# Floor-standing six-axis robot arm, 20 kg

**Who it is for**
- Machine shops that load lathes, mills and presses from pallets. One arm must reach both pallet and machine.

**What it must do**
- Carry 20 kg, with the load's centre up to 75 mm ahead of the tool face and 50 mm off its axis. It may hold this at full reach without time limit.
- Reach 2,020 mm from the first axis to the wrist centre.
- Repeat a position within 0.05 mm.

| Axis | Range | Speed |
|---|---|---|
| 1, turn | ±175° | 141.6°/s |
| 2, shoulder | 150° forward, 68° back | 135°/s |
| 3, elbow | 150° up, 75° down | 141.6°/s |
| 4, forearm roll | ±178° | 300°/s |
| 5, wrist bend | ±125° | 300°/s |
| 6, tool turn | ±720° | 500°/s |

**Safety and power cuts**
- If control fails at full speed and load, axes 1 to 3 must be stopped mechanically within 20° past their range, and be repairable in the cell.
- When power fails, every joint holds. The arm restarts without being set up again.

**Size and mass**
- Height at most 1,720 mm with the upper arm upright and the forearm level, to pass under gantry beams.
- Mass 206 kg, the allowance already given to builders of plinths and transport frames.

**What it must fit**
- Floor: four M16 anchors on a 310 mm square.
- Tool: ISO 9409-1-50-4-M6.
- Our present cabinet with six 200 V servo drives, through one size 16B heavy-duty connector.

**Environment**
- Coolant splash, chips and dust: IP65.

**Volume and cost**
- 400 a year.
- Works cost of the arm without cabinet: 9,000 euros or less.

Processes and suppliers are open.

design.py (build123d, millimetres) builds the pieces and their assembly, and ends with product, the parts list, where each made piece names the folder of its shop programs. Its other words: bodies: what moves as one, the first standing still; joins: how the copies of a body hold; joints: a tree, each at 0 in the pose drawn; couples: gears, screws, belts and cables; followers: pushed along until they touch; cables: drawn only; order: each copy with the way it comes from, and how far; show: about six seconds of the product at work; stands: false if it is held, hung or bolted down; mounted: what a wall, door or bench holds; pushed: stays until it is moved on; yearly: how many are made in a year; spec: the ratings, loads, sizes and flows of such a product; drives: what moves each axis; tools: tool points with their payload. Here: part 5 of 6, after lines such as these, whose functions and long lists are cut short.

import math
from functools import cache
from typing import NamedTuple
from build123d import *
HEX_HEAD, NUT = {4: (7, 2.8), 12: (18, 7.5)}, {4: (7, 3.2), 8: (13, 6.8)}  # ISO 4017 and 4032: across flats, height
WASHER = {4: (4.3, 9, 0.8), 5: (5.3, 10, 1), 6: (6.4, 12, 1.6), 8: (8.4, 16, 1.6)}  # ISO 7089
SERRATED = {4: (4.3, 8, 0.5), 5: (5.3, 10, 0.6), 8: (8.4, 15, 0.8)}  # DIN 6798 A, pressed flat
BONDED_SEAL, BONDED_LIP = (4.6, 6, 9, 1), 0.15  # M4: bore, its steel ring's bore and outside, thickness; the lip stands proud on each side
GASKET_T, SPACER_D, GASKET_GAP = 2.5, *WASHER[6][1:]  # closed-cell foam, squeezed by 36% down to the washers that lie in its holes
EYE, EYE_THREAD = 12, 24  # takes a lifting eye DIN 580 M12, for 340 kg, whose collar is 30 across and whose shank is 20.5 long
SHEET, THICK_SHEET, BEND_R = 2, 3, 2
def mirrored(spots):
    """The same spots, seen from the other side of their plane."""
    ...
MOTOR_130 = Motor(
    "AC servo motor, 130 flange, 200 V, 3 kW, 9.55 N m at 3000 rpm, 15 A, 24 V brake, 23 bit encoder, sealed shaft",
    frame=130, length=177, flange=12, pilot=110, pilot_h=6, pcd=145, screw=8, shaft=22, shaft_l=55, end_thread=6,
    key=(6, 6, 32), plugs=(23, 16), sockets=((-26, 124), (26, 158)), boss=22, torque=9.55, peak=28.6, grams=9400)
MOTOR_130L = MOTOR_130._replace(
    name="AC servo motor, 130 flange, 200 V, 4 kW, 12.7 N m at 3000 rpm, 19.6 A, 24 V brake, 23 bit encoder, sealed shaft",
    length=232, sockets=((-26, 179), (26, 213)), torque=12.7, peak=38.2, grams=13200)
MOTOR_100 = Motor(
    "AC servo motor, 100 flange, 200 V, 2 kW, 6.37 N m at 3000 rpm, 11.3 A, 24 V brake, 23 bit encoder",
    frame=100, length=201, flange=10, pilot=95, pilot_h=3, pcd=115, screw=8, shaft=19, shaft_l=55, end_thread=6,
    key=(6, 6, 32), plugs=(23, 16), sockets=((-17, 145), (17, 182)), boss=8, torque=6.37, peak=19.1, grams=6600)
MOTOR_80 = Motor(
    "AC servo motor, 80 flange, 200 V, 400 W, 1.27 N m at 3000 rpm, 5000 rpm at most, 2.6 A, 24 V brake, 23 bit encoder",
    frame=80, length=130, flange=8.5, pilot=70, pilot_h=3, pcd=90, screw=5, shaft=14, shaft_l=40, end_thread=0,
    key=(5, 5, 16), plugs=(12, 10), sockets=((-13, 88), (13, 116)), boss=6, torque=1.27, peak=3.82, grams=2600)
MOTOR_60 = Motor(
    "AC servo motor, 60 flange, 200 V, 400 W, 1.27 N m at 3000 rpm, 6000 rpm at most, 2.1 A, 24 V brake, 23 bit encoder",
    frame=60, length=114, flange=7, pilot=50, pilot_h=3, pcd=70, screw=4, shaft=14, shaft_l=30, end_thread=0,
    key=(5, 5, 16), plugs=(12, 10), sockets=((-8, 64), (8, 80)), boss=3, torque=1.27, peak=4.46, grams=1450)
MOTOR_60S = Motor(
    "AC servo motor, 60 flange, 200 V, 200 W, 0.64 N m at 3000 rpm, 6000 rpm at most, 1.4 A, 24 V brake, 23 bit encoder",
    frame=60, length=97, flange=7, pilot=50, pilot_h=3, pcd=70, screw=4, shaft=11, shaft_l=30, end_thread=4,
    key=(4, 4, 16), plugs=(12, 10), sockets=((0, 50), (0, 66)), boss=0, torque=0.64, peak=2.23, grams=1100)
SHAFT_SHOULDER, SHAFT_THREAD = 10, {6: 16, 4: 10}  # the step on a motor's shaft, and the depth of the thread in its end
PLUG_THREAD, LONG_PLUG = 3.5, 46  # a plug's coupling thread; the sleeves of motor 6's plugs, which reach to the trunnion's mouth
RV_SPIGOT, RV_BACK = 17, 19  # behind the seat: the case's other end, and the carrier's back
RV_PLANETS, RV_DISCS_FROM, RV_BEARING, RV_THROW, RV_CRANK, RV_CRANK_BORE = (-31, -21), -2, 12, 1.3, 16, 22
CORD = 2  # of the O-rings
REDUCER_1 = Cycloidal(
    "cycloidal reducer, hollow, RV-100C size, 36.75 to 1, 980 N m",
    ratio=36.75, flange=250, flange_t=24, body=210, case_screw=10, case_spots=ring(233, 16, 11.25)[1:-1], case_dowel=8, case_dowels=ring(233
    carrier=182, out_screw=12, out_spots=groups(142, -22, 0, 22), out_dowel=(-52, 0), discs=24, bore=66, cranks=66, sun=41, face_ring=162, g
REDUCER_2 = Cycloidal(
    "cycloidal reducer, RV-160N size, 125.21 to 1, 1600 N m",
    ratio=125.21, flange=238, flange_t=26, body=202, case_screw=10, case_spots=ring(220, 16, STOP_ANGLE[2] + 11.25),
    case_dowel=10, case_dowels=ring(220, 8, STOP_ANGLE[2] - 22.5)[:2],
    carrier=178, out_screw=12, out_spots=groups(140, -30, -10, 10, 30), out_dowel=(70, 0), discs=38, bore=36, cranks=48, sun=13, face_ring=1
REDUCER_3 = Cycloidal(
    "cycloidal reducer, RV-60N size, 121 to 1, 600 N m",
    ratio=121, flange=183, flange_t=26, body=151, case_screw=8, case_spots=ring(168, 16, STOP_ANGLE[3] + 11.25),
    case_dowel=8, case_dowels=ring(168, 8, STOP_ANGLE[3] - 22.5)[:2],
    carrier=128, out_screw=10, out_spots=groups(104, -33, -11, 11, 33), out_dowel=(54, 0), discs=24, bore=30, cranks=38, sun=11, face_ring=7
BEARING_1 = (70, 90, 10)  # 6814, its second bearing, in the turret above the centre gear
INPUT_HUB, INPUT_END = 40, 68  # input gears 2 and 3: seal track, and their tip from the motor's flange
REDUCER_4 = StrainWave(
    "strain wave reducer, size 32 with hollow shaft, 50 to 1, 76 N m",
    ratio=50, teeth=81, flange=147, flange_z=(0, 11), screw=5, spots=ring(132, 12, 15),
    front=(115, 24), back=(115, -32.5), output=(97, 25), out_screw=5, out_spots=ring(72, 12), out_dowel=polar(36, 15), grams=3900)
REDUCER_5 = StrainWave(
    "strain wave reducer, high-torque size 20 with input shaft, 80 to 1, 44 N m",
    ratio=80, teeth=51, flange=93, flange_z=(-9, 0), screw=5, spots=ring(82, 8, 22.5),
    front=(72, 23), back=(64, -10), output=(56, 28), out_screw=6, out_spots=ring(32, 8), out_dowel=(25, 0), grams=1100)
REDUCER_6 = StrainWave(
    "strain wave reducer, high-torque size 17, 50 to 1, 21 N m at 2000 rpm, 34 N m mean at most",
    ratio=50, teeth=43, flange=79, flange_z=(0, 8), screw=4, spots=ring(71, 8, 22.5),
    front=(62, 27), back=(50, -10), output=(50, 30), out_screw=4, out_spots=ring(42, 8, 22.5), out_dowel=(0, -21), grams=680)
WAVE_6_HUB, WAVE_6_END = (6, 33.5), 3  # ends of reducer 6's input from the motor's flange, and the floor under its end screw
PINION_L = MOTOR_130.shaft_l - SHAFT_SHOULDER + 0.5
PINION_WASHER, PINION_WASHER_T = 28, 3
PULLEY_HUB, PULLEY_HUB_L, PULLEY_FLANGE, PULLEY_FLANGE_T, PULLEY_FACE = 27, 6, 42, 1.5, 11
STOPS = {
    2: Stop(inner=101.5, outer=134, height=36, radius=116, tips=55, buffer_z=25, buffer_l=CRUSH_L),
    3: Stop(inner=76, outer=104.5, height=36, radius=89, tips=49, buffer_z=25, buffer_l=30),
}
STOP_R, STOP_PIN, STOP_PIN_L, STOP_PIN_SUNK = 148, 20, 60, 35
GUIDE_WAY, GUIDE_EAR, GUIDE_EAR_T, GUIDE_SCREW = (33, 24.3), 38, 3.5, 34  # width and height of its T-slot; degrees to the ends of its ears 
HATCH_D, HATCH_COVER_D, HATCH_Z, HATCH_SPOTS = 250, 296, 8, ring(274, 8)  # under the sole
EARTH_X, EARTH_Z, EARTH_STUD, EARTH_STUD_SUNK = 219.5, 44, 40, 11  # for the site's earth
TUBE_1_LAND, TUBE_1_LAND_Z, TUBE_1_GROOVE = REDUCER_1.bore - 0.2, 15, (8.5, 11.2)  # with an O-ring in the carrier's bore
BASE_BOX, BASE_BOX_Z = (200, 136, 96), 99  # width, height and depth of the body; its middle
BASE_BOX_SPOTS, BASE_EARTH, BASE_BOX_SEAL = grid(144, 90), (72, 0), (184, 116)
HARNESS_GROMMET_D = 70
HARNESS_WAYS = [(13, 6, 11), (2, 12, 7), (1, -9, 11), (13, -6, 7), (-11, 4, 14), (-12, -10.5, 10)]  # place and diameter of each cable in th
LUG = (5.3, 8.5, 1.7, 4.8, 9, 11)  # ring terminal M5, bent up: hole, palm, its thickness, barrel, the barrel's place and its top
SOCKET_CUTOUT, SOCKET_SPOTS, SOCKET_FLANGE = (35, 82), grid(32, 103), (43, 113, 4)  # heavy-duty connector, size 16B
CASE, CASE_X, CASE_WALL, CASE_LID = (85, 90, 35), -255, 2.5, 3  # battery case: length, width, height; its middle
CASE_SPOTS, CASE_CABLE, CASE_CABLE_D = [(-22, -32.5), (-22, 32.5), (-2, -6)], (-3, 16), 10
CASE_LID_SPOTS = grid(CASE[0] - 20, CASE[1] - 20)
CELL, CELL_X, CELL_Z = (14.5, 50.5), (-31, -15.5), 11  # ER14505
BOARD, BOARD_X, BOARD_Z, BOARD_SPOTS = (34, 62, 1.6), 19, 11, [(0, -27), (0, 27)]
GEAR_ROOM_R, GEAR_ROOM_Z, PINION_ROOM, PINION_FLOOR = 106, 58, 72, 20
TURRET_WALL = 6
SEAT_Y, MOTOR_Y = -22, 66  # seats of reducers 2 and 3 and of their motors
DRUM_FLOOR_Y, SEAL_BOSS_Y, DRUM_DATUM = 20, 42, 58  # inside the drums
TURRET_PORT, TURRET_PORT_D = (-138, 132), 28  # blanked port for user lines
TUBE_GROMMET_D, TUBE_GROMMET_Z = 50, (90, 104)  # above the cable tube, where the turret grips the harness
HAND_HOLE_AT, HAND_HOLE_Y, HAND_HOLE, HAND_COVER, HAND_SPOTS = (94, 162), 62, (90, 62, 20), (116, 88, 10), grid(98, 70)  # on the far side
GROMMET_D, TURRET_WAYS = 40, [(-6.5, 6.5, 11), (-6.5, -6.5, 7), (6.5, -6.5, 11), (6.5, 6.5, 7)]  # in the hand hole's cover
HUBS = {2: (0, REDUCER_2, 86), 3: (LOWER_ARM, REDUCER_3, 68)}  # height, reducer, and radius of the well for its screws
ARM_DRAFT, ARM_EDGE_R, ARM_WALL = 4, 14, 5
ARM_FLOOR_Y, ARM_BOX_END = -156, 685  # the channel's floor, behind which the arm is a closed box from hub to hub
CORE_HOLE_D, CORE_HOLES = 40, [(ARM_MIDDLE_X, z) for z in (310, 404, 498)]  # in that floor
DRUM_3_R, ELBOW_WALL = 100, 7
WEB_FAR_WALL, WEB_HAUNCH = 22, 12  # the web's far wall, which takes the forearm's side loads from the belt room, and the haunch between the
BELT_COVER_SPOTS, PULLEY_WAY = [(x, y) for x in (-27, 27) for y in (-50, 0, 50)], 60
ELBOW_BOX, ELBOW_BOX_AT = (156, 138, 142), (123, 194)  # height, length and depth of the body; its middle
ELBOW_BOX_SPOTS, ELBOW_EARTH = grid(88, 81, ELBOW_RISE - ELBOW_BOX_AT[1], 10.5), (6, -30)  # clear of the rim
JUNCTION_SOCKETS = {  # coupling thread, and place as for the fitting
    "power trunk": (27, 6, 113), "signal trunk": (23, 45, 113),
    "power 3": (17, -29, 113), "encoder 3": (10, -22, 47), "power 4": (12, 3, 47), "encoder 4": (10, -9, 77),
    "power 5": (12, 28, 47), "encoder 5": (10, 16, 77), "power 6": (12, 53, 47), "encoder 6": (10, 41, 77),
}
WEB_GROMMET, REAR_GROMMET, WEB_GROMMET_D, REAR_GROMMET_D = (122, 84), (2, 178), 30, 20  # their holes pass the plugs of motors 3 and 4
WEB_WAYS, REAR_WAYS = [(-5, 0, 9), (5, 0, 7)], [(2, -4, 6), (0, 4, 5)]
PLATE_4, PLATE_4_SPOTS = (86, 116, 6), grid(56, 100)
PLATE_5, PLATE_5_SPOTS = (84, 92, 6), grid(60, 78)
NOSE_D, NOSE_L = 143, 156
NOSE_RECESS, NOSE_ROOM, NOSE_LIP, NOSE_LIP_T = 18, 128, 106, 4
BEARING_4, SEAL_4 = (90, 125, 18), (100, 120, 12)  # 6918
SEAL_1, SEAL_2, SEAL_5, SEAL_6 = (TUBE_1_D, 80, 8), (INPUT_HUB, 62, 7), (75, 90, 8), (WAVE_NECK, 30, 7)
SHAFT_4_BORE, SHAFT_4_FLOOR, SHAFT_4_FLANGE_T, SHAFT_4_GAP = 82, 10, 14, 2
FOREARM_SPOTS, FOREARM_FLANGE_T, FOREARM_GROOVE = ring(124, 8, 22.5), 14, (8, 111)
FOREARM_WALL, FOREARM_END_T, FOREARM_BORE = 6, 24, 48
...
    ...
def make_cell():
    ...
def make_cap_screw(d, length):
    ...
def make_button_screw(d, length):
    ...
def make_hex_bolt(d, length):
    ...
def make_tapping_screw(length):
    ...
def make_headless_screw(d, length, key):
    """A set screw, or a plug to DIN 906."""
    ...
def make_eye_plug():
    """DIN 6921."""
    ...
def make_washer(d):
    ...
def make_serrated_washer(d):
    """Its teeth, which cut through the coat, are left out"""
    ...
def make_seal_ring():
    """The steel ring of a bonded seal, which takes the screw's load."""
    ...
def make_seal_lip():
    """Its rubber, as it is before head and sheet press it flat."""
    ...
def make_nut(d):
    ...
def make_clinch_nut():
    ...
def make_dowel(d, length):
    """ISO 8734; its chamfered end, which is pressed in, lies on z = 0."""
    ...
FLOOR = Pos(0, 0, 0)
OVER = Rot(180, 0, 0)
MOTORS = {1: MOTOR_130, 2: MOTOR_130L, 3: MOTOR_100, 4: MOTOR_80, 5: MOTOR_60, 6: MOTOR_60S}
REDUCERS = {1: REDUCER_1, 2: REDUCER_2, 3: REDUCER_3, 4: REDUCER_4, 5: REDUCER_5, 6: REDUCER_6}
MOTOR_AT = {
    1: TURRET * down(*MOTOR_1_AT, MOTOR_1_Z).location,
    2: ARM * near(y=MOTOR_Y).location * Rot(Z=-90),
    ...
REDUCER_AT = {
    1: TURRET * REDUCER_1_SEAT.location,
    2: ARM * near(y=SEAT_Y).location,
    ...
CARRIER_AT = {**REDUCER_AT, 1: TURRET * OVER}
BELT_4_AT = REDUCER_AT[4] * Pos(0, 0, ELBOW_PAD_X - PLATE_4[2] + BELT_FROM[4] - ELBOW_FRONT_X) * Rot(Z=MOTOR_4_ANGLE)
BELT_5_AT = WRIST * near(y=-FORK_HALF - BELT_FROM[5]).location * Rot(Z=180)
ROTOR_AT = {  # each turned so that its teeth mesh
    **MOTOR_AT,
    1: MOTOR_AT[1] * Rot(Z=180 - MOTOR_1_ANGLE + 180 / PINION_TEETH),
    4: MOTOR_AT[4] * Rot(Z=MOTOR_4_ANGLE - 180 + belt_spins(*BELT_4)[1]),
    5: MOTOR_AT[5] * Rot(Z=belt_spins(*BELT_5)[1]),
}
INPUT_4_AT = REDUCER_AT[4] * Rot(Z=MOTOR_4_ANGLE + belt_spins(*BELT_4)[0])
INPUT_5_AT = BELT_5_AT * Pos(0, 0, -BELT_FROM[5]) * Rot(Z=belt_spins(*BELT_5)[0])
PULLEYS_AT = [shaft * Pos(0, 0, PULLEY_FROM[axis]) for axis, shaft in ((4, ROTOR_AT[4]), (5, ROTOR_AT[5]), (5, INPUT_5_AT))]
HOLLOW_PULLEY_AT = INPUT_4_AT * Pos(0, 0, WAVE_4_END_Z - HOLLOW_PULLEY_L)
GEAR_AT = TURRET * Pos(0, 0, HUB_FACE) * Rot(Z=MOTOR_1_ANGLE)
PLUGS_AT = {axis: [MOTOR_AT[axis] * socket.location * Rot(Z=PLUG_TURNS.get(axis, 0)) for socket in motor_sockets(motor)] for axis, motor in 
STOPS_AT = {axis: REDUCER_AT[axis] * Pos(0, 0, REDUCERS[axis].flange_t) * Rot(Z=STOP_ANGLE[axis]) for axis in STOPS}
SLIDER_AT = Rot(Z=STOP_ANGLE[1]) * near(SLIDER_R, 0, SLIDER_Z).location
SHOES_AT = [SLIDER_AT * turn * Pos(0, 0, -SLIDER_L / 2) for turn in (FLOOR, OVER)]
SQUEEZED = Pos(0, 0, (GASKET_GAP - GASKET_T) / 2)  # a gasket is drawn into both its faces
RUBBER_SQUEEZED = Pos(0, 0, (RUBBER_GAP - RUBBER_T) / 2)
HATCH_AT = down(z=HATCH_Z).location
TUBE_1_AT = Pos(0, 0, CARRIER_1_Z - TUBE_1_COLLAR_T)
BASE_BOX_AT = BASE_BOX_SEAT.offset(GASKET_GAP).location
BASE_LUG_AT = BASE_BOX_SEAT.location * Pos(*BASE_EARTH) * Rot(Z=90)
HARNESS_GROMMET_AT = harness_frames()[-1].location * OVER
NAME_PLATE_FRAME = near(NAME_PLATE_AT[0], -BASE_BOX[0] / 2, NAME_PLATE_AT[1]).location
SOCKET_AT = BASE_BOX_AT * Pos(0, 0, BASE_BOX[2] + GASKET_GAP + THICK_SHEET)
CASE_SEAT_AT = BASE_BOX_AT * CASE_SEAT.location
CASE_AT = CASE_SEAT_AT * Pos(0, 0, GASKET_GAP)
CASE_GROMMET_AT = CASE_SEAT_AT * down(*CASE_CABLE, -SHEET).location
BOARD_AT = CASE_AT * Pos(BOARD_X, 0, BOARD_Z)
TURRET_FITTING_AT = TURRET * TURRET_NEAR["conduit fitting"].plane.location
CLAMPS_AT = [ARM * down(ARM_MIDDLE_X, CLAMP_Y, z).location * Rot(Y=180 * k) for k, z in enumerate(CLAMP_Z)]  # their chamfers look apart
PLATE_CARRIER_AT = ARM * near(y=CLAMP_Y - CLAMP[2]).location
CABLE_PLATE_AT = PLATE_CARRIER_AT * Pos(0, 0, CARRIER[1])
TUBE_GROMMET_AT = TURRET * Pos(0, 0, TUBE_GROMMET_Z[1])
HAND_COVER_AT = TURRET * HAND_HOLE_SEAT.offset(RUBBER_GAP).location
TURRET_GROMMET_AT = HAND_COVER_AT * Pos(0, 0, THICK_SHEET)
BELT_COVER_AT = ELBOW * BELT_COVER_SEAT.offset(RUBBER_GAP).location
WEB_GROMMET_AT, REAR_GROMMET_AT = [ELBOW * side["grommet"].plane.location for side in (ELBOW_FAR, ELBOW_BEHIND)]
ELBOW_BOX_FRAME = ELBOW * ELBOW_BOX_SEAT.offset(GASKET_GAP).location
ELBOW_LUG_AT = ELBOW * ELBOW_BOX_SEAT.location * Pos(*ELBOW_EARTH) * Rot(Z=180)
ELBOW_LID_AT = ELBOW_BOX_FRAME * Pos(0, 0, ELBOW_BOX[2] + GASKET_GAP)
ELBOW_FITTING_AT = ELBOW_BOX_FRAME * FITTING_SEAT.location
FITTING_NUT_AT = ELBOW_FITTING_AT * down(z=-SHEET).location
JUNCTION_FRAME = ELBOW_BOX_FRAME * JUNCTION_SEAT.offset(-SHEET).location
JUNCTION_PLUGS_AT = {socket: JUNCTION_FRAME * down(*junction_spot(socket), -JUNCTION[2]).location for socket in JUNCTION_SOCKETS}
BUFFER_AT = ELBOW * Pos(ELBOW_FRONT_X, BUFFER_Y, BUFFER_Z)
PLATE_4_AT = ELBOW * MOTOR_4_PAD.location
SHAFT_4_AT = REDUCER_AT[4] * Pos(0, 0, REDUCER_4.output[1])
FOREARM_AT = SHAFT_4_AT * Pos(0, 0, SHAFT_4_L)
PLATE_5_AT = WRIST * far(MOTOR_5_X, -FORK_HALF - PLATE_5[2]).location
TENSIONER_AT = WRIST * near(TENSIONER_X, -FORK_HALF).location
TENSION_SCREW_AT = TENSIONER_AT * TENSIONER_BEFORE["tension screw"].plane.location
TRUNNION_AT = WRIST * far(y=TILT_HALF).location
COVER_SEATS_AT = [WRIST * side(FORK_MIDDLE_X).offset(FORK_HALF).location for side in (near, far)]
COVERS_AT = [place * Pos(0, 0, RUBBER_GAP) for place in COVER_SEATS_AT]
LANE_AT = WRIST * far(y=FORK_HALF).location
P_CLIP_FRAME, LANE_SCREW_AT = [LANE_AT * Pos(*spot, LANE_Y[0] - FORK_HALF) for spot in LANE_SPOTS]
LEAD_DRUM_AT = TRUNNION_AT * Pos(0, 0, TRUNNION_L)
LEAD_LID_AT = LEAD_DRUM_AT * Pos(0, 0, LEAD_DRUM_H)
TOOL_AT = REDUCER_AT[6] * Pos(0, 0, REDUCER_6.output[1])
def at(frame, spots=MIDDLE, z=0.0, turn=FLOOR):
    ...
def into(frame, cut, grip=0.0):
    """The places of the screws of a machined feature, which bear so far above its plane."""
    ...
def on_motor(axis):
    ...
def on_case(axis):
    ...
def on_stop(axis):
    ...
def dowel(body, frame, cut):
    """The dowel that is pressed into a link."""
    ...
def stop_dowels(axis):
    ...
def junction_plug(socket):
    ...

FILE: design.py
def o_ring(axis, face):
    """The O-ring in a carrier's face, or round a case's spigot."""
    reducer = REDUCERS[axis]
    if face:
        return f"O-ring {reducer.face_ring}x{CORD}", CARRIERS[axis], at(REDUCER_AT[axis], z=reducer.out - 0.3 * CORD)
    return f"O-ring {reducer.body - 2 * CORD}x{CORD}", HOUSINGS[axis], at(REDUCER_AT[axis], z=0.6 * CORD - RV_SPIGOT, turn=OVER)


HOUSINGS = {1: "turret", 2: "turret", 3: "elbow", 4: "elbow", 5: "forearm", 6: "wrist"}  # the link that carries each motor and reducer
CARRIERS = {1: "base", 2: "lower arm", 3: "lower arm", 4: "forearm", 5: "wrist", 6: "flange"}  # the link on each reducer's output
# Cap screws are of class 12.9. The sealing thread lock on every screw, and the liquid gasket under motors, motor plate 4 and bolted links, are left out
FIXINGS = {  # what each holds: the piece, its body, and its places
    **{f"face ring {axis}": o_ring(axis, True) for axis in (1, 2, 3)},
    **{f"case ring {axis}": o_ring(axis, False) for axis in (1, 2, 3)},
    **{f"buffers {axis}": (piece, HOUSINGS[axis], [STOPS_AT[axis] * end.location for end in buffer_seats(STOPS[axis])])
       for axis, piece in ((2, "Crush buffer"), (3, "Short crush buffer"))},
    **{f"stop dowels {axis}": stop_dowels(axis) for axis in HUBS},
    "carrier dowel 1": dowel("base", FLOOR, BASE_ABOVE["carrier dowel"]),
    "case dowel 1": dowel("turret", TURRET, TURRET_UNDER["case dowel"]),
    **{f"carrier dowel {axis}": dowel("lower arm", ARM, ARM_BEHIND[f"dowel of carrier {axis}"]) for axis in HUBS},
    "nose dowel": dowel("elbow", ELBOW, ELBOW_BEFORE["nose dowel"]),
    "output dowel 4": dowel("forearm", SHAFT_4_AT, SHAFT_4_BEHIND["reducer dowel"]),
    "forearm dowel": dowel("forearm", SHAFT_4_AT, SHAFT_4_BEFORE["forearm dowel"]),
    "fork dowel": dowel("forearm", FOREARM_AT, FOREARM_TIP["fork dowel"]),
    "output dowel 5": dowel("wrist", WRIST, TILT_NEAR["reducer dowel"]),
    "adapter dowel": dowel("wrist", WRIST, TILT_BEFORE["adapter dowel"]),
    "output dowel 6": dowel("flange", TOOL_AT, TOOL_JIG["reducer dowel"]),
    "carrier 1": ("Cap screw M12x40", "base", into(FLOOR, BASE_UNDER["seats of the carrier screws"])),
    "earth stud": ("Set screw M8x40", "base", at(EARTH_SEAT.location, z=EARTH_STUD - EARTH_STUD_SUNK)),
    "earth stud's washer": ("Serrated washer M8", "base", at(EARTH_SEAT.location)),
    "earth stud's nut": ("Nut M8", "base", at(EARTH_SEAT.location, z=SERRATED[8][2])),
    "earth washer": ("Washer M8", "base", at(EARTH_SEAT.location, z=SERRATED[8][2] + NUT[8][1])),
    "earth nut": ("Nut M8", "base", at(EARTH_SEAT.location, z=SERRATED[8][2] + NUT[8][1] + WASHER[8][2])),
    "grease drain": ("Grease plug", "base", at(GREASE_DRAIN.location, z=-1)),
    "tube ring": (f"O-ring {REDUCER_1.bore - 2 * CORD}x{CORD}", "base", at(TUBE_1_AT, z=sum(TUBE_1_GROOVE) / 2)),
    "deck": ("Deck plug", "base", into(FLOOR, BASE_JIG["holes in the deck"])),
    "stop guide": ("Button screw M5x10", "base", [place for cut in GUIDE_THREADS.values() for place in into(FLOOR, cut, GUIDE_EAR_T)]),
    "hatch spacers": ("Washer M6", "base", at(HATCH_AT, HATCH_SPOTS)),
    "hatch": ("Button screw M5x10", "base", at(HATCH_AT, HATCH_SPOTS, GASKET_GAP + SHEET)),
    "tunnel spacers": ("Washer M6", "base", into(FLOOR, BASE_BEHIND["box screws"])),
    "connector box washers": ("Serrated washer M5", "base", at(BASE_BOX_AT, BASE_BOX_SPOTS, SHEET)),
    "connector box": ("Button screw M5x12", "base", at(BASE_BOX_AT, BASE_BOX_SPOTS, SHEET + SERRATED[5][2])),
    "base earth washer": ("Serrated washer M5", "base", at(BASE_LUG_AT, z=LUG[2])),
    "base earth": ("Button screw M5x10", "base", at(BASE_LUG_AT, z=LUG[2] + SERRATED[5][2])),
    "connector box nuts": ("Clinch nut M4", "base", at(BASE_BOX_AT, lid_spots(BASE_BOX), BASE_BOX[2] - SHEET, OVER)),
    "connector lid spacers": ("Washer M6", "base", at(BASE_BOX_AT, lid_spots(BASE_BOX), BASE_BOX[2])),
    "connector lid washers": ("Serrated washer M4", "base", at(SOCKET_AT, lid_spots(BASE_BOX))),
    "connector lid": ("Button screw M4x10", "base", at(SOCKET_AT, lid_spots(BASE_BOX), SERRATED[4][2])),
    "socket nuts": ("Clinch nut M4", "base", at(SOCKET_AT, SOCKET_SPOTS, -THICK_SHEET, OVER)),
    "socket": ("Cap screw M4x10", "base", at(SOCKET_AT, SOCKET_SPOTS, SOCKET_FLANGE[2])),
    "battery case nuts": ("Clinch nut M4", "base", at(CASE_SEAT_AT, CASE_SPOTS, -SHEET, OVER)),
    "battery case spacers": ("Washer M6", "base", at(CASE_SEAT_AT, CASE_SPOTS)),
    "battery case": ("Button screw M4x10", "base", at(CASE_AT, CASE_SPOTS, CASE_WALL)),
    "board": ("Tapping screw 2.9x9.5", "base", at(BOARD_AT, BOARD_SPOTS, BOARD[2])),
    "battery lid": ("Tapping screw 2.9x13", "base", at(CASE_AT, CASE_LID_SPOTS, CASE[2] + GASKET_GAP + CASE_LID)),
    "case 1": ("Cap screw M10x40", "turret", on_case(1)),
    "centre gear": ("Cap screw M5x16", "input 1", into(GEAR_AT, GEAR_CUTS["screw holes"])),
    "pinion": ("Cap screw M6x16", "rotor 1", at(ROTOR_AT[1], z=SHAFT_SHOULDER + PINION_L + PINION_WASHER_T)),
    "motor 1": ("Cap screw M8x25", "turret", on_motor(1)),
    "case 2": ("Cap screw M10x45", "turret", on_case(2)[1:-1]),
    "stop 2": ("Cap screw M10x65", "turret", on_stop(2)),
    "input gear 2": ("Cap screw M6x25", "rotor 2", at(ROTOR_AT[2], z=INPUT_END)),
    "motor 2": ("Cap screw M8x25", "turret", on_motor(2)),
    "hand hole": ("Button screw M5x12", "turret", at(HAND_COVER_AT, HAND_SPOTS, THICK_SHEET)),
    "guard": ("Button screw M5x10", "turret", [place for cut in TURRET_JIG.values() for place in into(TURRET, cut, SHEET)]),
    "turret grease": ("Grease plug", "turret", [place for cut in (TURRET_ABOVE["grease port"], TURRET_VENT["grease vent"], TURRET_FAR["grease port"])
                                                for place in into(TURRET, cut)]),
    "carrier 2": ("Painted screw M12x40", "lower arm", into(ARM, ARM_BEFORE["screw seats at axis 2"])),
    "carrier 3": ("Painted screw M10x40", "lower arm", into(ARM, ARM_BEFORE["screw seats at axis 3"])),
    "arm grease": ("Grease plug", "lower arm", [place for axis in HUBS for place in into(ARM, ARM_JIG[f"grease port {axis}"])]),
    "core plugs": ("Core plug", "lower arm", at(ARM * near(y=ARM_FLOOR_Y).location, CORE_HOLES)),
    "arm's back": ("Deck plug", "lower arm", into(ARM, ARM_JIG["holes in the back"])),
    "sling plugs": ("Hex bolt M12x20", "lower arm", [ARM * plane.location for plane in SLING_SEATS]),
    "clamps": ("Cap screw M6x25", "lower arm", [place for clamp in CLAMPS_AT for place in into(clamp, CLAMP_CUTS["screw holes"])]),
    "plate carrier": ("Button screw M5x12", "lower arm", into(PLATE_CARRIER_AT, CARRIER_CUTS["counterbores"])),
    "cable plate": ("Button screw M5x8", "lower arm", at(CABLE_PLATE_AT, PLATE_SPOTS, SHEET)),
    "case 3": ("Cap screw M8x45", "elbow", on_case(3)[1:-1]),
    "stop 3": ("Cap screw M8x65", "elbow", on_stop(3)),
    "input gear 3": ("Cap screw M6x25", "rotor 3", at(ROTOR_AT[3], z=INPUT_END)),
    "motor 3": ("Cap screw M8x25", "elbow", on_motor(3)),
    "elbow grease": ("Grease plug", "elbow", into(ELBOW, ELBOW_FAR["grease port"])),
    "crane plug": ("Set screw M12x12", "elbow", into(ELBOW, ELBOW_EYE["thread for the lifting eye"])),
    "hollow pulley": ("Cap screw M4x20", "input 4", into(HOLLOW_PULLEY_AT, HOLLOW_PULLEY_CUTS["screw holes"])),
    "reducer 4": ("Cap screw M5x20", "elbow", into(ELBOW, ELBOW_BEFORE["reducer screws"], REDUCER_4.flange_z[1])),
    "motor 4": ("Cap screw M5x14", "elbow", on_motor(4)),
    "plate 4 washers": ("Washer M5", "elbow", at(PLATE_4_AT, PLATE_4_SPOTS, PLATE_4[2])),

    "plate 4": ("Cap screw M5x16", "elbow", at(PLATE_4_AT, PLATE_4_SPOTS, PLATE_4[2] + WASHER[5][2])),
    "belt cover": ("Button screw M4x10", "elbow", at(BELT_COVER_AT, BELT_COVER_SPOTS, THICK_SHEET)),
    **{f"pulley {k + 1}": ("Set screw M4x6", body, at(place * far(0, MOTOR_60.shaft / 2, PULLEY_HUB_L / 2).location, z=6))
       for k, (body, place) in enumerate(zip(("rotor 4", "rotor 5", "input 5"), PULLEYS_AT))},
    "nose": ("Painted screw M6x40", "elbow", into(REDUCER_AT[4], NOSE_CUTS["screw seats"])),
    "buffer block": ("Cap screw M8x35", "elbow", into(BUFFER_AT, BUFFER_BEFORE["counterbores"])),
    "elbow box spacers": ("Washer M6", "elbow", into(ELBOW, ELBOW_NEAR["box screws"])),
    "elbow box washers": ("Serrated washer M5", "elbow", at(ELBOW_BOX_FRAME, ELBOW_BOX_SPOTS, SHEET)),
    "elbow box": ("Button screw M5x12", "elbow", at(ELBOW_BOX_FRAME, ELBOW_BOX_SPOTS, SHEET + SERRATED[5][2])),
    "elbow earth washer": ("Serrated washer M5", "elbow", at(ELBOW_LUG_AT, z=LUG[2])),
    "elbow earth": ("Button screw M5x10", "elbow", at(ELBOW_LUG_AT, z=LUG[2] + SERRATED[5][2])),
    "elbow box nuts": ("Clinch nut M4", "elbow", at(ELBOW_BOX_FRAME, lid_spots(ELBOW_BOX), ELBOW_BOX[2] - SHEET, OVER)),
    "roof seal rings": ("Bonded seal ring", "elbow", at(JUNCTION_FRAME, JUNCTION_SPOTS, SHEET)),
    "roof seal lips": ("Bonded seal lip", "elbow", at(JUNCTION_FRAME, JUNCTION_SPOTS, SHEET)),
    "junction block": ("Button screw M4x12", "elbow", at(JUNCTION_FRAME, JUNCTION_SPOTS, SHEET + BONDED_SEAL[3])),
    **{socket: (junction_plug(socket), "elbow", [JUNCTION_PLUGS_AT[socket]]) for socket in JUNCTION_SOCKETS},
    "elbow lid spacers": ("Washer M6", "elbow", at(ELBOW_BOX_FRAME, lid_spots(ELBOW_BOX), ELBOW_BOX[2])),
    "elbow lid washers": ("Serrated washer M4", "elbow", at(ELBOW_LID_AT, lid_spots(ELBOW_BOX), THICK_SHEET)),
    "elbow lid": ("Button screw M4x10", "elbow", at(ELBOW_LID_AT, lid_spots(ELBOW_BOX), THICK_SHEET + SERRATED[4][2])),
    "shaft 4": ("Cap screw M5x20", "forearm", at(SHAFT_4_AT, REDUCER_4.out_spots, SHAFT_4_FLOOR)),
    "forearm": ("Painted screw M6x25", "forearm", at(FOREARM_AT, FOREARM_SPOTS, FOREARM_FLANGE_T)),
    "fork": ("Cap screw M8x40", "forearm", at(WRIST * front(FORK_SEAT_X).location, FORK_SPOTS)),
    "reducer 5": ("Cap screw M5x20", "forearm", into(WRIST, FORK_NEAR["reducer screws"], -REDUCER_5.flange_z[0])),
    "motor 5": ("Cap screw M4x12", "forearm", on_motor(5)),
    "plate 5 washers": ("Washer M5", "forearm", into(WRIST, FORK_NEAR["plate screws"], PLATE_5[2])),
    "plate 5": ("Cap screw M5x16", "forearm", into(WRIST, FORK_NEAR["plate screws"], PLATE_5[2] + WASHER[5][2])),
    "tensioner": ("Cap screw M4x20", "forearm", at(TENSIONER_AT, TENSIONER_SPOTS, TENSIONER[2])),
    "lock nut": ("Nut M4", "forearm", at(TENSION_SCREW_AT)),
    "tension screw": ("Hex bolt M4x30", "forearm", at(TENSION_SCREW_AT, z=MOTOR_5_X + PLATE_5[0] / 2 + 30 - TENSIONER_X - TENSIONER[0] / 2)),
    "cable guide washer": ("Washer M5", "forearm", at(LANE_SCREW_AT)),
    "cable guide": ("Cap screw M5x25", "forearm", at(P_CLIP_FRAME, z=2 * P_CLIP[2]) + at(LANE_SCREW_AT, z=WASHER[5][2])),
    "covers": ("Cap screw M4x12", "forearm", [place for cover in COVERS_AT for place in into(cover, COVER_ABOVE["counterbores"])]),
    "tilting body": ("Cap screw M6x16", "wrist", at(REDUCER_AT[5], REDUCER_5.out_spots, REDUCER_5.output[1] + TILT_WALL)),
    "trunnion": ("Cap screw M4x12", "wrist", at(TRUNNION_AT, TRUNNION_SPOTS, TRUNNION_FLOOR)),
    "cable drum washers": ("Washer M4", "wrist", at(LEAD_LID_AT, LEAD_DRUM_SPOTS, LEAD_LID_T)),
    "cable drum": ("Cap screw M4x55", "wrist", at(LEAD_LID_AT, LEAD_DRUM_SPOTS, LEAD_LID_T + WASHER[4][2])),
    "motor 6": ("Cap screw M4x16", "wrist", on_motor(6)),
    "wave generator 6": ("Cap screw M4x12", "rotor 6", at(ROTOR_AT[6], z=WAVE_6_HUB[1])),
    "adapter": ("Cap screw M5x25", "wrist", into(MOTOR_AT[6], ADAPTER_BEFORE["counterbores"])),
    "reducer 6": ("Cap screw M4x16", "wrist", at(REDUCER_AT[6], REDUCER_6.spots, REDUCER_6.flange_z[1])),
    "tool flange": ("Cap screw M4x16", "flange", into(TOOL_AT, TOOL_CUTS["counterbores"])),
}


def fixed(piece):
    """All the places of one kind of screw, nut, washer, pin, plug or O-ring."""
    return [place for name, _, places in FIXINGS.values() if name == piece for place in places]


def motor_bearings(*axes):
    return [MOTOR_AT[axis] * Pos(0, 0, z) for axis in axes for z in (bays(MOTORS[axis])[0], bays(MOTORS[axis])[1] - motor_bearing(MOTORS[axis])[2])]


def main_bearings(axis):
    return [REDUCER_AT[axis] * Pos(0, 0, z) for z in (RV_DISCS_FROM - 1 - RV_BEARING, REDUCERS[axis].discs + 1)]


if __name__ == "__main__":
    assembly = Compound(children=[
        FLOOR * make_base(),  # Base-1
        HATCH_AT * SQUEEZED * make_gasket(HATCH_GASKET),  # Hatch gasket-1
        HATCH_AT * Pos(0, 0, GASKET_GAP) * make_hatch_cover(),  # Hatch cover-1
        TUBE_1_AT * make_cable_tube_1(),  # Axis 1 cable tube-1
        GUIDE_SEAT.location * make_stop_guide(),  # Stop guide-1
        SLIDER_AT * make_crush_tube(),  # Crush tube-1
        *[place * make_stop_shoe() for place in SHOES_AT],  # Stop shoe
        TURRET * down(STOP_R, 0, STOP_PIN_SUNK).location * make_dowel(STOP_PIN, STOP_PIN_L),  # Stop pin-1
        BASE_BOX_SEAT.location * SQUEEZED * make_gasket(TUNNEL_GASKET),  # Tunnel gasket-1
        BASE_BOX_AT * make_connector_box(),  # Connector box-1
        BASE_BOX_AT * Pos(0, 0, BASE_BOX[2] - SHEET) * make_box_rim(BASE_BOX),  # Connector box rim-1
        NAME_PLATE_FRAME * make_name_plate(),  # Name plate-1
        HARNESS_GROMMET_AT * make_grommet(HARNESS_GROMMET_D, SHEET, mirrored(HARNESS_WAYS)),  # Harness grommet-1
        *[place * make_ring_terminal() for place in (BASE_LUG_AT, ELBOW_LUG_AT)],  # Earth terminal
        BASE_BOX_AT * Pos(0, 0, BASE_BOX[2]) * SQUEEZED * make_gasket(lid_gasket(BASE_BOX)),  # Connector box gasket-1
        SOCKET_AT * Pos(0, 0, -THICK_SHEET) * make_connector_lid(),  # Connector lid-1
        SOCKET_AT * make_socket(),  # Connector socket-1
        SOCKET_AT * make_socket_gasket(),  # Connector gasket-1
        SOCKET_AT * make_hood(),  # Connector hood-1
        SOCKET_AT * make_latch(),  # Connector latch-1
        CASE_AT * make_battery_case(),  # Battery case-1
        CASE_SEAT_AT * SQUEEZED * make_gasket(CASE_GASKET),  # Battery case gasket-1
        CASE_GROMMET_AT * make_grommet(CASE_CABLE_D, SHEET, [(0, 0, 4)]),  # Battery grommet-1
        CASE_AT * Pos(0, 0, CASE[2]) * SQUEEZED * make_gasket(BATTERY_GASKET),  # Battery lid gasket-1
        CASE_AT * Pos(0, 0, CASE[2] + GASKET_GAP) * make_battery_lid(),  # Battery lid-1
        BOARD_AT * make_backup_board(),  # Backup board-1
        *[CASE_AT * near(x, 0, CELL_Z).location * make_cell() for x in CELL_X],  # Cell
        TURRET * make_turret(),  # Turret-1
        TURRET * make_turret_guard(),  # Turret guard-1
        TURRET * down(z=GEAR_ROOM_Z + BEARING_1[2] + SEAL_1[2] + 1).location * make_shaft_seal(*SEAL_1),  # Cable tube seal-1
        TURRET * Pos(0, 0, GEAR_ROOM_Z) * make_outer_ring(*BEARING_1),  # Axis 1 bearing outer ring-1
        TURRET * Pos(0, 0, GEAR_ROOM_Z) * make_inner_ring(*BEARING_1),  # Axis 1 bearing inner ring-1
        TUBE_GROMMET_AT * make_grommet(TUBE_GROMMET_D, TUBE_GROMMET_Z[1] - TUBE_GROMMET_Z[0], HARNESS_WAYS),  # Cable tube grommet-1
        TURRET * HAND_HOLE_SEAT.location * RUBBER_SQUEEZED * make_rubber_gasket(HAND_GASKET),  # Hand hole gasket-1
        HAND_COVER_AT * make_flat_cover(HAND_COVER_OUTLINE),  # Hand hole cover-1
        TURRET * TURRET_ABOVE["thread for the lifting eye"].plane.location * make_eye_plug(),  # Eye plug-1
        TURRET * TURRET_NEAR["port for user lines"].plane.location * make_grommet(TURRET_PORT_D, TURRET_WALL + 1),  # Port plug-1
        TURRET_GROMMET_AT * make_grommet(GROMMET_D, THICK_SHEET, TURRET_WAYS),  # Turret grommet-1
        GEAR_AT * make_centre_gear(),  # Centre gear-1
        ROTOR_AT[1] * Pos(0, 0, SHAFT_SHOULDER) * make_pinion(),  # Pinion-1
        ROTOR_AT[1] * Pos(0, 0, SHAFT_SHOULDER + PINION_L) * make_pinion_washer(),  # Pinion washer-1
        STOPS_AT[2] * make_stop_block(2),  # Axis 2 stop block-1
        *[MOTOR_AT[axis] * Pos(0, 0, MOTOR_Y - SEAL_BOSS_Y + 1) * make_shaft_seal(*SEAL_2) for axis in (2, 3)],  # Input seal
        *[place * make_conduit_fitting() for place in (TURRET_FITTING_AT, ELBOW_FITTING_AT)],  # Conduit fitting
        ARM * make_lower_arm(),  # Lower arm-1
        *[place * make_conduit_clamp() for place in CLAMPS_AT],  # Conduit clamp
        PLATE_CARRIER_AT * make_plate_carrier(),  # Plate carrier-1
        CABLE_PLATE_AT * make_cable_plate(),  # Cable plate-1
        *[place * make_grommet(CORE_HOLE_D, ARM_WALL) for place in fixed("Core plug")],  # Core plug
        *[place * make_crush_buffer(STOPS[2].buffer_l) for place in fixed("Crush buffer")],  # Crush buffer
        *[place * make_crush_buffer(STOPS[3].buffer_l) for place in fixed("Short crush buffer")],  # Short crush buffer
        ELBOW * make_elbow_housing(),  # Elbow housing-1
        STOPS_AT[3] * make_stop_block(3),  # Axis 3 stop block-1
        WEB_GROMMET_AT * make_grommet(WEB_GROMMET_D, WEB_FAR_WALL + 1, WEB_WAYS),  # Motor 3 grommet-1
        REAR_GROMMET_AT * make_grommet(REAR_GROMMET_D, ELBOW_WALL + 1, REAR_WAYS),  # Motor 4 grommet-1
        BUFFER_AT * make_buffer_block(),  # Buffer block-1
        ELBOW * ELBOW_BOX_SEAT.location * SQUEEZED * make_gasket(ELBOW_GASKET),  # Elbow seat gasket-1
        ELBOW_BOX_FRAME * make_elbow_box(),  # Elbow box-1
        ELBOW_BOX_FRAME * Pos(0, 0, ELBOW_BOX[2] - SHEET) * make_box_rim(ELBOW_BOX),  # Elbow box rim-1
        ELBOW_BOX_FRAME * Pos(0, 0, ELBOW_BOX[2]) * SQUEEZED * make_gasket(lid_gasket(ELBOW_BOX)),  # Elbow box gasket-1
        ELBOW_LID_AT * make_elbow_lid(),  # Elbow lid-1
        FITTING_NUT_AT * make_fitting_nut(),  # Fitting nut-1
        JUNCTION_FRAME * make_junction_block(),  # Junction block-1
        PLATE_4_AT * make_motor_plate(PLATE_4, PLATE_4_SPOTS, MOTOR_80),  # Motor 4 plate-1
        HOLLOW_PULLEY_AT * make_hollow_pulley(),  # Hollow pulley-1
        *[place * make_pulley() for place in PULLEYS_AT],  # Pulley
        BELT_4_AT * make_belt(*BELT_4),  # Axis 4 belt-1
        ELBOW * BELT_COVER_SEAT.location * RUBBER_SQUEEZED * make_rubber_gasket(BELT_GASKET),  # Belt cover gasket-1
        BELT_COVER_AT * make_flat_cover(BELT_COVER_OUTLINE),  # Belt cover-1
        REDUCER_AT[4] * make_elbow_nose(),  # Elbow nose-1
        REDUCER_AT[4] * Pos(0, 0, NOSE_BEARING_Z) * make_outer_ring(*BEARING_4),  # Axis 4 bearing outer ring-1
        REDUCER_AT[4] * Pos(0, 0, NOSE_BEARING_Z) * make_inner_ring(*BEARING_4),  # Axis 4 bearing inner ring-1
        REDUCER_AT[4] * Pos(0, 0, NOSE_CLIP_Z) * make_bore_clip(),  # Axis 4 circlip-1
        REDUCER_AT[4] * down(z=NOSE_L - NOSE_LIP_T).location * make_shaft_seal(*SEAL_4),  # Axis 4 seal-1
        SHAFT_4_AT * make_axis_4_shaft(),  # Axis 4 shaft-1
        SHAFT_4_AT * Pos(0, 0, SHAFT_4_FLOOR) * make_cable_tube_4(),  # Axis 4 cable tube-1
        FOREARM_AT * make_forearm(),  # Forearm-1
        WRIST * make_wrist_fork(),  # Wrist fork-1
        WRIST * front(FORK_SEAT_X).location * make_grommet(FOREARM_BORE, FORK_PARTITION, FORK_WAYS),  # Wrist grommet-1
        WRIST * front(FORK_GAP_X).location * make_fork_plug(),  # Fork plug-1
        *[place * make_wrist_cover() for place in COVERS_AT],  # Wrist cover
        *[place * RUBBER_SQUEEZED * make_rubber_gasket(cover_gasket_outline()) for place in COVER_SEATS_AT],  # Wrist cover gasket
        LANE_AT * make_cable_guide(),  # Cable guide-1
        P_CLIP_FRAME * make_p_clip(),  # P-clip-1
        PLATE_5_AT * make_motor_plate(PLATE_5, PLATE_5_SPOTS, MOTOR_60),  # Motor 5 plate-1
        TENSIONER_AT * make_tensioner(),  # Tensioner-1
        BELT_5_AT * make_belt(*BELT_5),  # Axis 5 belt-1
        WRIST * make_tilting_body(),  # Tilting body-1
        TRUNNION_AT * make_trunnion(),  # Trunnion-1
        LEAD_DRUM_AT * make_cable_drum(),  # Cable drum-1
        LEAD_LID_AT * make_drum_lid(),  # Drum lid-1
        WRIST * near(y=SEAL_5_Y + SEAL_5[2]).location * make_shaft_seal(*SEAL_5),  # Axis 5 seal-1
        WRIST * far(y=BEARING_5_Y).location * make_outer_ring(*BEARING_5),  # Axis 5 bearing outer ring-1
        WRIST * far(y=BEARING_5_Y).location * make_inner_ring(*BEARING_5),  # Axis 5 bearing inner ring-1
        TRUNNION_AT * Pos(0, 0, TRUNNION_GROOVE) * make_circlip(),  # Circlip-1
        MOTOR_AT[6] * make_adapter(),  # Adapter-1
        MOTOR_AT[6] * Pos(0, 0, ADAPTER_WEB[1] - SEAL_6[2]) * make_shaft_seal(*SEAL_6),  # Motor 6 seal-1
        TOOL_AT * make_tool_flange(),  # Tool flange-1
        REDUCER_AT[1] * make_cycloidal_case(REDUCER_1),  # Reducer 1 case-1
        CARRIER_AT[1] * make_cycloidal_carrier(REDUCER_1),  # Reducer 1 carrier-1
        CARRIER_AT[1] * make_cycloidal_discs(REDUCER_1),  # Reducer 1 cranks and discs-1
        *[place * make_bearing(*main_bearing(REDUCER_1)) for place in main_bearings(1)],  # Reducer 1 main bearing
        REDUCER_AT[1] * down(z=REDUCER_1.front).location * make_shaft_seal(*output_seal(REDUCER_1)),  # Reducer 1 seal-1
        REDUCER_AT[1] * make_input_hub(),  # Reducer 1 input gear-1
        REDUCER_AT[2] * make_cycloidal_case(REDUCER_2),  # Reducer 2 case-1
        CARRIER_AT[2] * make_cycloidal_carrier(REDUCER_2),  # Reducer 2 carrier-1
        CARRIER_AT[2] * make_cycloidal_discs(REDUCER_2),  # Reducer 2 cranks and discs-1
        *[place * make_bearing(*main_bearing(REDUCER_2)) for place in main_bearings(2)],  # Reducer 2 main bearing
        REDUCER_AT[2] * down(z=REDUCER_2.front).location * make_shaft_seal(*output_seal(REDUCER_2)),  # Reducer 2 seal-1
        ROTOR_AT[2] * make_input_gear(REDUCER_2, MOTORS[2]),  # Reducer 2 input gear-1

        REDUCER_AT[3] * make_cycloidal_case(REDUCER_3),  # Reducer 3 case-1
        CARRIER_AT[3] * make_cycloidal_carrier(REDUCER_3),  # Reducer 3 carrier-1
        CARRIER_AT[3] * make_cycloidal_discs(REDUCER_3),  # Reducer 3 cranks and discs-1
        *[place * make_bearing(*main_bearing(REDUCER_3)) for place in main_bearings(3)],  # Reducer 3 main bearing
        REDUCER_AT[3] * down(z=REDUCER_3.front).location * make_shaft_seal(*output_seal(REDUCER_3)),  # Reducer 3 seal-1
        ROTOR_AT[3] * make_input_gear(REDUCER_3, MOTORS[3]),  # Reducer 3 input gear-1
        REDUCER_AT[4] * make_wave_housing(REDUCER_4),  # Reducer 4 circular spline-1
        REDUCER_AT[4] * make_crossed_rollers(REDUCER_4),  # Reducer 4 crossed rollers-1
        REDUCER_AT[4] * make_wave_output(REDUCER_4),  # Reducer 4 flexspline-1
        INPUT_4_AT * make_wave_generator(REDUCER_4),  # Reducer 4 wave generator-1
        REDUCER_AT[5] * make_wave_housing(REDUCER_5),  # Reducer 5 circular spline-1
        REDUCER_AT[5] * make_crossed_rollers(REDUCER_5),  # Reducer 5 crossed rollers-1
        REDUCER_AT[5] * make_wave_output(REDUCER_5),  # Reducer 5 flexspline-1
        INPUT_5_AT * OVER * make_wave_generator(REDUCER_5),  # Reducer 5 wave generator-1
        REDUCER_AT[6] * make_wave_housing(REDUCER_6),  # Reducer 6 circular spline-1
        REDUCER_AT[6] * make_crossed_rollers(REDUCER_6),  # Reducer 6 crossed rollers-1
        REDUCER_AT[6] * make_wave_output(REDUCER_6),  # Reducer 6 flexspline-1
        REDUCER_AT[6] * make_wave_generator(REDUCER_6),  # Reducer 6 wave generator-1
        MOTOR_AT[1] * make_motor_housing(MOTOR_130),  # Main motor housing-1
        MOTOR_AT[1] * make_motor_stator(MOTOR_130),  # Main motor stator-1
        ROTOR_AT[1] * make_motor_rotor(MOTOR_130),  # Main motor rotor-1
        MOTOR_AT[1] * make_motor_brake(MOTOR_130),  # Main motor brake-1
        MOTOR_AT[1] * make_motor_encoder(MOTOR_130),  # Main motor encoder-1
        *[place * make_bearing(*motor_bearing(MOTOR_130)) for place in motor_bearings(1)],  # Main motor bearing
        MOTOR_AT[2] * make_motor_housing(MOTOR_130L),  # Motor 2 housing-1
        MOTOR_AT[2] * make_motor_stator(MOTOR_130L),  # Motor 2 stator-1
        ROTOR_AT[2] * make_motor_rotor(MOTOR_130L),  # Motor 2 rotor-1
        MOTOR_AT[2] * make_motor_brake(MOTOR_130L),  # Motor 2 brake-1
        MOTOR_AT[2] * make_motor_encoder(MOTOR_130L),  # Motor 2 encoder-1
        *[place * make_bearing(*motor_bearing(MOTOR_130L)) for place in motor_bearings(2)],  # Motor 2 bearing
        MOTOR_AT[3] * make_motor_housing(MOTOR_100),  # Motor 3 housing-1
        MOTOR_AT[3] * make_motor_stator(MOTOR_100),  # Motor 3 stator-1
        ROTOR_AT[3] * make_motor_rotor(MOTOR_100),  # Motor 3 rotor-1
        MOTOR_AT[3] * make_motor_brake(MOTOR_100),  # Motor 3 brake-1
        MOTOR_AT[3] * make_motor_encoder(MOTOR_100),  # Motor 3 encoder-1
        *[place * make_bearing(*motor_bearing(MOTOR_100)) for place in motor_bearings(3)],  # Motor 3 bearing
        MOTOR_AT[4] * make_motor_housing(MOTOR_80),  # Motor 4 housing-1
        MOTOR_AT[4] * make_motor_stator(MOTOR_80),  # Motor 4 stator-1
        ROTOR_AT[4] * make_motor_rotor(MOTOR_80),  # Motor 4 rotor-1
        MOTOR_AT[4] * make_motor_brake(MOTOR_80),  # Motor 4 brake-1
        MOTOR_AT[4] * make_motor_encoder(MOTOR_80),  # Motor 4 encoder-1
        *[place * make_bearing(*motor_bearing(MOTOR_80)) for place in motor_bearings(4)],  # Motor 4 bearing
        MOTOR_AT[5] * make_motor_housing(MOTOR_60),  # Motor 5 housing-1
        MOTOR_AT[5] * make_motor_stator(MOTOR_60),  # Motor 5 stator-1
        ROTOR_AT[5] * make_motor_rotor(MOTOR_60),  # Motor 5 rotor-1
        MOTOR_AT[5] * make_motor_brake(MOTOR_60),  # Motor 5 brake-1
        MOTOR_AT[5] * make_motor_encoder(MOTOR_60),  # Motor 5 encoder-1
        *[place * make_bearing(*motor_bearing(MOTOR_60)) for place in motor_bearings(5)],  # Motor 5 bearing
        MOTOR_AT[6] * make_motor_housing(MOTOR_60S),  # Motor 6 housing-1
        MOTOR_AT[6] * make_motor_stator(MOTOR_60S),  # Motor 6 stator-1
        ROTOR_AT[6] * make_motor_rotor(MOTOR_60S),  # Motor 6 rotor-1
        MOTOR_AT[6] * make_motor_brake(MOTOR_60S),  # Motor 6 brake-1
        MOTOR_AT[6] * make_motor_encoder(MOTOR_60S),  # Motor 6 encoder-1
        *[place * make_bearing(*motor_bearing(MOTOR_60S)) for place in motor_bearings(6)],  # Motor 6 bearing
        *[ROTOR_AT[axis] * key_seat(MOTORS[axis]).location * make_key(MOTOR_130) for axis in (1, 2, 3)],  # Key 6x6x32
        *[shaft * key_seat(motor).location * make_key(motor) for shaft, motor in ((ROTOR_AT[4], MOTOR_80), (ROTOR_AT[5], MOTOR_60), (INPUT_5_AT, MOTOR_60))],  # Key 5x5x16
        ROTOR_AT[6] * key_seat(MOTOR_60S).location * make_key(MOTOR_60S),  # Key 4x4x16-1
        *[PLUGS_AT[axis][0] * make_angled_plug(MOTOR_130.plugs[0]) for axis in (1, 2, 3)],  # Plug M23
        *[PLUGS_AT[axis][1] * make_angled_plug(MOTOR_130.plugs[1]) for axis in (1, 2, 3)],  # Plug M16
        PLUGS_AT[4][0] * make_angled_plug(MOTOR_80.plugs[0]),  # Plug M12-1
        PLUGS_AT[4][1] * make_angled_plug(MOTOR_80.plugs[1]),  # Angled plug M10-1
        PLUGS_AT[5][0] * make_straight_plug(MOTOR_60.plugs[0]),  # Straight plug M12-1
        PLUGS_AT[5][1] * make_straight_plug(MOTOR_60.plugs[1]),  # Plug M10-1
        PLUGS_AT[6][0] * make_straight_plug(MOTOR_60S.plugs[0], LONG_PLUG),  # Long plug M12-1
        PLUGS_AT[6][1] * make_straight_plug(MOTOR_60S.plugs[1], LONG_PLUG),  # Long plug M10-1
        *[place * make_straight_plug(10) for place in fixed("Straight plug M10 key A")],  # Straight plug M10 key A
        *[place * make_straight_plug(10) for place in fixed("Straight plug M10 key B")],  # Straight plug M10 key B
        *[place * make_straight_plug(10) for place in fixed("Straight plug M10 key C")],  # Straight plug M10 key C
        *[place * make_straight_plug(10) for place in fixed("Straight plug M10 key D")],  # Straight plug M10 key D
        *[place * make_straight_plug(12) for place in fixed("Straight plug M12 key A")],  # Straight plug M12 key A
        *[place * make_straight_plug(12) for place in fixed("Straight plug M12 key B")],  # Straight plug M12 key B
        *[place * make_straight_plug(12) for place in fixed("Straight plug M12 key C")],  # Straight plug M12 key C
        *[place * make_straight_plug(17) for place in fixed("Straight plug M17")],  # Straight plug M17
        *[place * make_straight_plug(23) for place in fixed("Straight plug M23")],  # Straight plug M23
        *[place * make_straight_plug(27) for place in fixed("Straight plug M27")],  # Straight plug M27
        *[place * make_button_screw(4, 10) for place in fixed("Button screw M4x10")],  # Button screw M4x10
        *[place * make_button_screw(4, 12) for place in fixed("Button screw M4x12")],  # Button screw M4x12
        *[place * make_button_screw(5, 8) for place in fixed("Button screw M5x8")],  # Button screw M5x8
        *[place * make_button_screw(5, 10) for place in fixed("Button screw M5x10")],  # Button screw M5x10
        *[place * make_button_screw(5, 12) for place in fixed("Button screw M5x12")],  # Button screw M5x12
        *[place * make_cap_screw(4, 10) for place in fixed("Cap screw M4x10")],  # Cap screw M4x10
        *[place * make_cap_screw(4, 12) for place in fixed("Cap screw M4x12")],  # Cap screw M4x12
        *[place * make_cap_screw(4, 16) for place in fixed("Cap screw M4x16")],  # Cap screw M4x16
        *[place * make_cap_screw(4, 20) for place in fixed("Cap screw M4x20")],  # Cap screw M4x20
        *[place * make_cap_screw(4, 55) for place in fixed("Cap screw M4x55")],  # Cap screw M4x55
        *[place * make_cap_screw(5, 14) for place in fixed("Cap screw M5x14")],  # Cap screw M5x14
        *[place * make_cap_screw(5, 16) for place in fixed("Cap screw M5x16")],  # Cap screw M5x16
        *[place * make_cap_screw(5, 20) for place in fixed("Cap screw M5x20")],  # Cap screw M5x20
        *[place * make_cap_screw(5, 25) for place in fixed("Cap screw M5x25")],  # Cap screw M5x25
        *[place * make_cap_screw(6, 16) for place in fixed("Cap screw M6x16")],  # Cap screw M6x16
        *[place * make_cap_screw(6, 25) for place in fixed("Cap screw M6x25")],  # Cap screw M6x25
        *[place * make_cap_screw(8, 25) for place in fixed("Cap screw M8x25")],  # Cap screw M8x25
        *[place * make_cap_screw(8, 35) for place in fixed("Cap screw M8x35")],  # Cap screw M8x35
        *[place * make_cap_screw(8, 40) for place in fixed("Cap screw M8x40")],  # Cap screw M8x40
        *[place * make_cap_screw(8, 45) for place in fixed("Cap screw M8x45")],  # Cap screw M8x45
        *[place * make_cap_screw(8, 65) for place in fixed("Cap screw M8x65")],  # Cap screw M8x65
        *[place * make_cap_screw(10, 40) for place in fixed("Cap screw M10x40")],  # Cap screw M10x40
        *[place * make_cap_screw(10, 45) for place in fixed("Cap screw M10x45")],  # Cap screw M10x45
        *[place * make_cap_screw(10, 65) for place in fixed("Cap screw M10x65")],  # Cap screw M10x65
        *[place * make_cap_screw(12, 40) for place in fixed("Cap screw M12x40")],  # Cap screw M12x40
        *[place * make_cap_screw(6, 25) for place in fixed("Painted screw M6x25")],  # Painted screw M6x25
        *[place * make_cap_screw(6, 40) for place in fixed("Painted screw M6x40")],  # Painted screw M6x40
        *[place * make_cap_screw(10, 40) for place in fixed("Painted screw M10x40")],  # Painted screw M10x40
        *[place * make_cap_screw(12, 40) for place in fixed("Painted screw M12x40")],  # Painted screw M12x40
        *[place * make_clinch_nut() for place in fixed("Clinch nut M4")],  # Clinch nut M4
        *[place * make_headless_screw(10, 8, 5) for place in fixed("Grease plug")],  # Grease plug
        *[place * make_headless_screw(10, 8, 5) for place in fixed("Deck plug")],  # Deck plug
        *[place * make_hex_bolt(4, 30) for place in fixed("Hex bolt M4x30")],  # Hex bolt M4x30
        *[place * make_hex_bolt(12, 20) for place in fixed("Hex bolt M12x20")],  # Hex bolt M12x20
        *[place * make_dowel(3, 8) for place in fixed("Dowel pin 3x8")],  # Dowel pin 3x8
        *[place * make_dowel(6, 16) for place in fixed("Dowel pin 6x16")],  # Dowel pin 6x16
        *[place * make_dowel(8, 20) for place in fixed("Dowel pin 8x20")],  # Dowel pin 8x20
        *[place * make_dowel(8, 60) for place in fixed("Dowel pin 8x60")],  # Dowel pin 8x60
        *[place * make_dowel(10, 60) for place in fixed("Dowel pin 10x60")],  # Dowel pin 10x60
        *[place * make_nut(4) for place in fixed("Nut M4")],  # Nut M4
        *[place * make_nut(8) for place in fixed("Nut M8")],  # Nut M8
        *[place * make_headless_screw(4, 6, 2) for place in fixed("Set screw M4x6")],  # Set screw M4x6
        *[place * make_headless_screw(8, EARTH_STUD, 4) for place in fixed("Set screw M8x40")],  # Set screw M8x40
        *[place * make_headless_screw(EYE, 12, 6) for place in fixed("Set screw M12x12")],  # Set screw M12x12
        *[place * make_tapping_screw(9.5) for place in fixed("Tapping screw 2.9x9.5")],  # Tapping screw 2.9x9.5
        *[place * make_tapping_screw(13) for place in fixed("Tapping screw 2.9x13")],  # Tapping screw 2.9x13
        *[place * make_washer(4) for place in fixed("Washer M4")],  # Washer M4
        *[place * make_washer(5) for place in fixed("Washer M5")],  # Washer M5
        *[place * make_washer(6) for place in fixed("Washer M6")],  # Washer M6
        *[place * make_washer(8) for place in fixed("Washer M8")],  # Washer M8
        *[place * make_serrated_washer(4) for place in fixed("Serrated washer M4")],  # Serrated washer M4
        *[place * make_serrated_washer(5) for place in fixed("Serrated washer M5")],  # Serrated washer M5
        *[place * make_serrated_washer(8) for place in fixed("Serrated washer M8")],  # Serrated washer M8
        *[place * make_seal_ring() for place in fixed("Bonded seal ring")],  # Bonded seal ring
        *[place * make_seal_lip() for place in fixed("Bonded seal lip")],  # Bonded seal lip
        *[place * make_o_ring(62) for place in fixed("O-ring 62x2")],  # O-ring 62x2
        *[place * make_o_ring(76) for place in fixed("O-ring 76x2")],  # O-ring 76x2
        *[place * make_o_ring(100) for place in fixed("O-ring 100x2")],  # O-ring 100x2
        *[place * make_o_ring(147) for place in fixed("O-ring 147x2")],  # O-ring 147x2
        *[place * make_o_ring(162) for place in fixed("O-ring 162x2")],  # O-ring 162x2
        *[place * make_o_ring(198) for place in fixed("O-ring 198x2")],  # O-ring 198x2
        *[place * make_o_ring(206) for place in fixed("O-ring 206x2")],  # O-ring 206x2
    ])


# ================================================================ the product: pieces
ORANGE, BLACK, GREY = "#f07f1e paint", "black paint", "#6a686c paint"
IRON, ALLOY, GEAR_STEEL, BAR, PLATE_STEEL, SHEET_STEEL = "ductile iron", "aluminium A356", "case-hardening steel 16MnCr5", "steel C45", "mild steel S235", "steel DC01"
MADE = {
    "Base": (IRON, BLACK), "Turret": (IRON, ORANGE), "Lower arm": (IRON, ORANGE), "Elbow housing": (ALLOY, ORANGE), "Elbow nose": (ALLOY, ORANGE),
    "Forearm": (ALLOY, ORANGE), "Wrist fork": (ALLOY, ORANGE), "Wrist cover": (ALLOY, BLACK), "Tilting body": (ALLOY, ORANGE),
    "Axis 4 shaft": (IRON, ORANGE), "Adapter": ("aluminium 6061-T6", ORANGE), "Trunnion": (BAR, "nickel"),
    "Tool flange": ("alloy steel 42CrMo4", "blackened steel"),
    "Centre gear": (GEAR_STEEL, "bright steel"), "Pinion": (GEAR_STEEL, "bright steel"), "Pinion washer": (PLATE_STEEL, "bright steel"),
    "Axis 1 cable tube": (BAR, "ground steel"), "Axis 4 cable tube": ("acetal (POM)", "white plastic"), "Hollow pulley": ("aluminium 6061-T6", "aluminium"),
    "Axis 2 stop block": (BAR, ORANGE), "Axis 3 stop block": (BAR, ORANGE), "Buffer block": ("aluminium 6061-T6", BLACK),
    "Motor 4 plate": (PLATE_STEEL, "blackened steel"), "Motor 5 plate": (PLATE_STEEL, "blackened steel"), "Tensioner": (PLATE_STEEL, "blackened steel"),
    "Turret guard": (SHEET_STEEL, BLACK), "Cable plate": ("stainless steel 304", "stainless steel"), "Conduit clamp": ("aluminium 6061-T6", "aluminium"),
    "Connector box": (SHEET_STEEL, BLACK), "Connector lid": (SHEET_STEEL, BLACK), "Hatch cover": (SHEET_STEEL, BLACK),
    "Elbow box": (SHEET_STEEL, GREY), "Elbow lid": (SHEET_STEEL, GREY), "Connector box rim": (SHEET_STEEL, BLACK), "Elbow box rim": (SHEET_STEEL, GREY),
    "Battery case": ("ABS", "black plastic"), "Battery lid": ("ABS", "black plastic"), "Backup board": ("FR4", "green plastic"),
    **{f"{place} gasket": ("foam", "black rubber")  # closed-cell EPDM
       for place in ("Hatch", "Tunnel", "Connector box", "Elbow seat", "Elbow box", "Battery case", "Battery lid")},
    **{f"{place} gasket": ("rubber NBR", "black rubber") for place in ("Hand hole", "Belt cover", "Wrist cover")},
    "Hand hole cover": (SHEET_STEEL, ORANGE), "Belt cover": (SHEET_STEEL, ORANGE), "Name plate": ("aluminium 5052-H32", "aluminium"),
    "Stop shoe": (BAR, "blackened steel"), **{piece: ("aluminium 6063-T6", "aluminium") for piece in ("Crush buffer", "Short crush buffer", "Crush tube")},
    "Stop guide": ("aluminium 6061-T6", BLACK), "Plate carrier": ("aluminium 6061-T6", "aluminium"),
    "Cable drum": ("acetal (POM)", "white plastic"), "Drum lid": ("acetal (POM)", "white plastic"), "Cable guide": ("PA12", "white plastic"),
}
STANDARDS = {"Cap screw": "ISO4762", "Painted screw": "ISO4762", "Button screw": "ISO7380", "Hex bolt": "ISO4017",
             "Set screw": "ISO4026", "Tapping screw": "TAPPING",
             "Washer": "ISO7089", "Nut": "ISO4032", "Clinch nut": "CLINCH", "O-ring": "ORING"}


def xyz(vector):
    return [round(v, 4) for v in Vector(vector)]
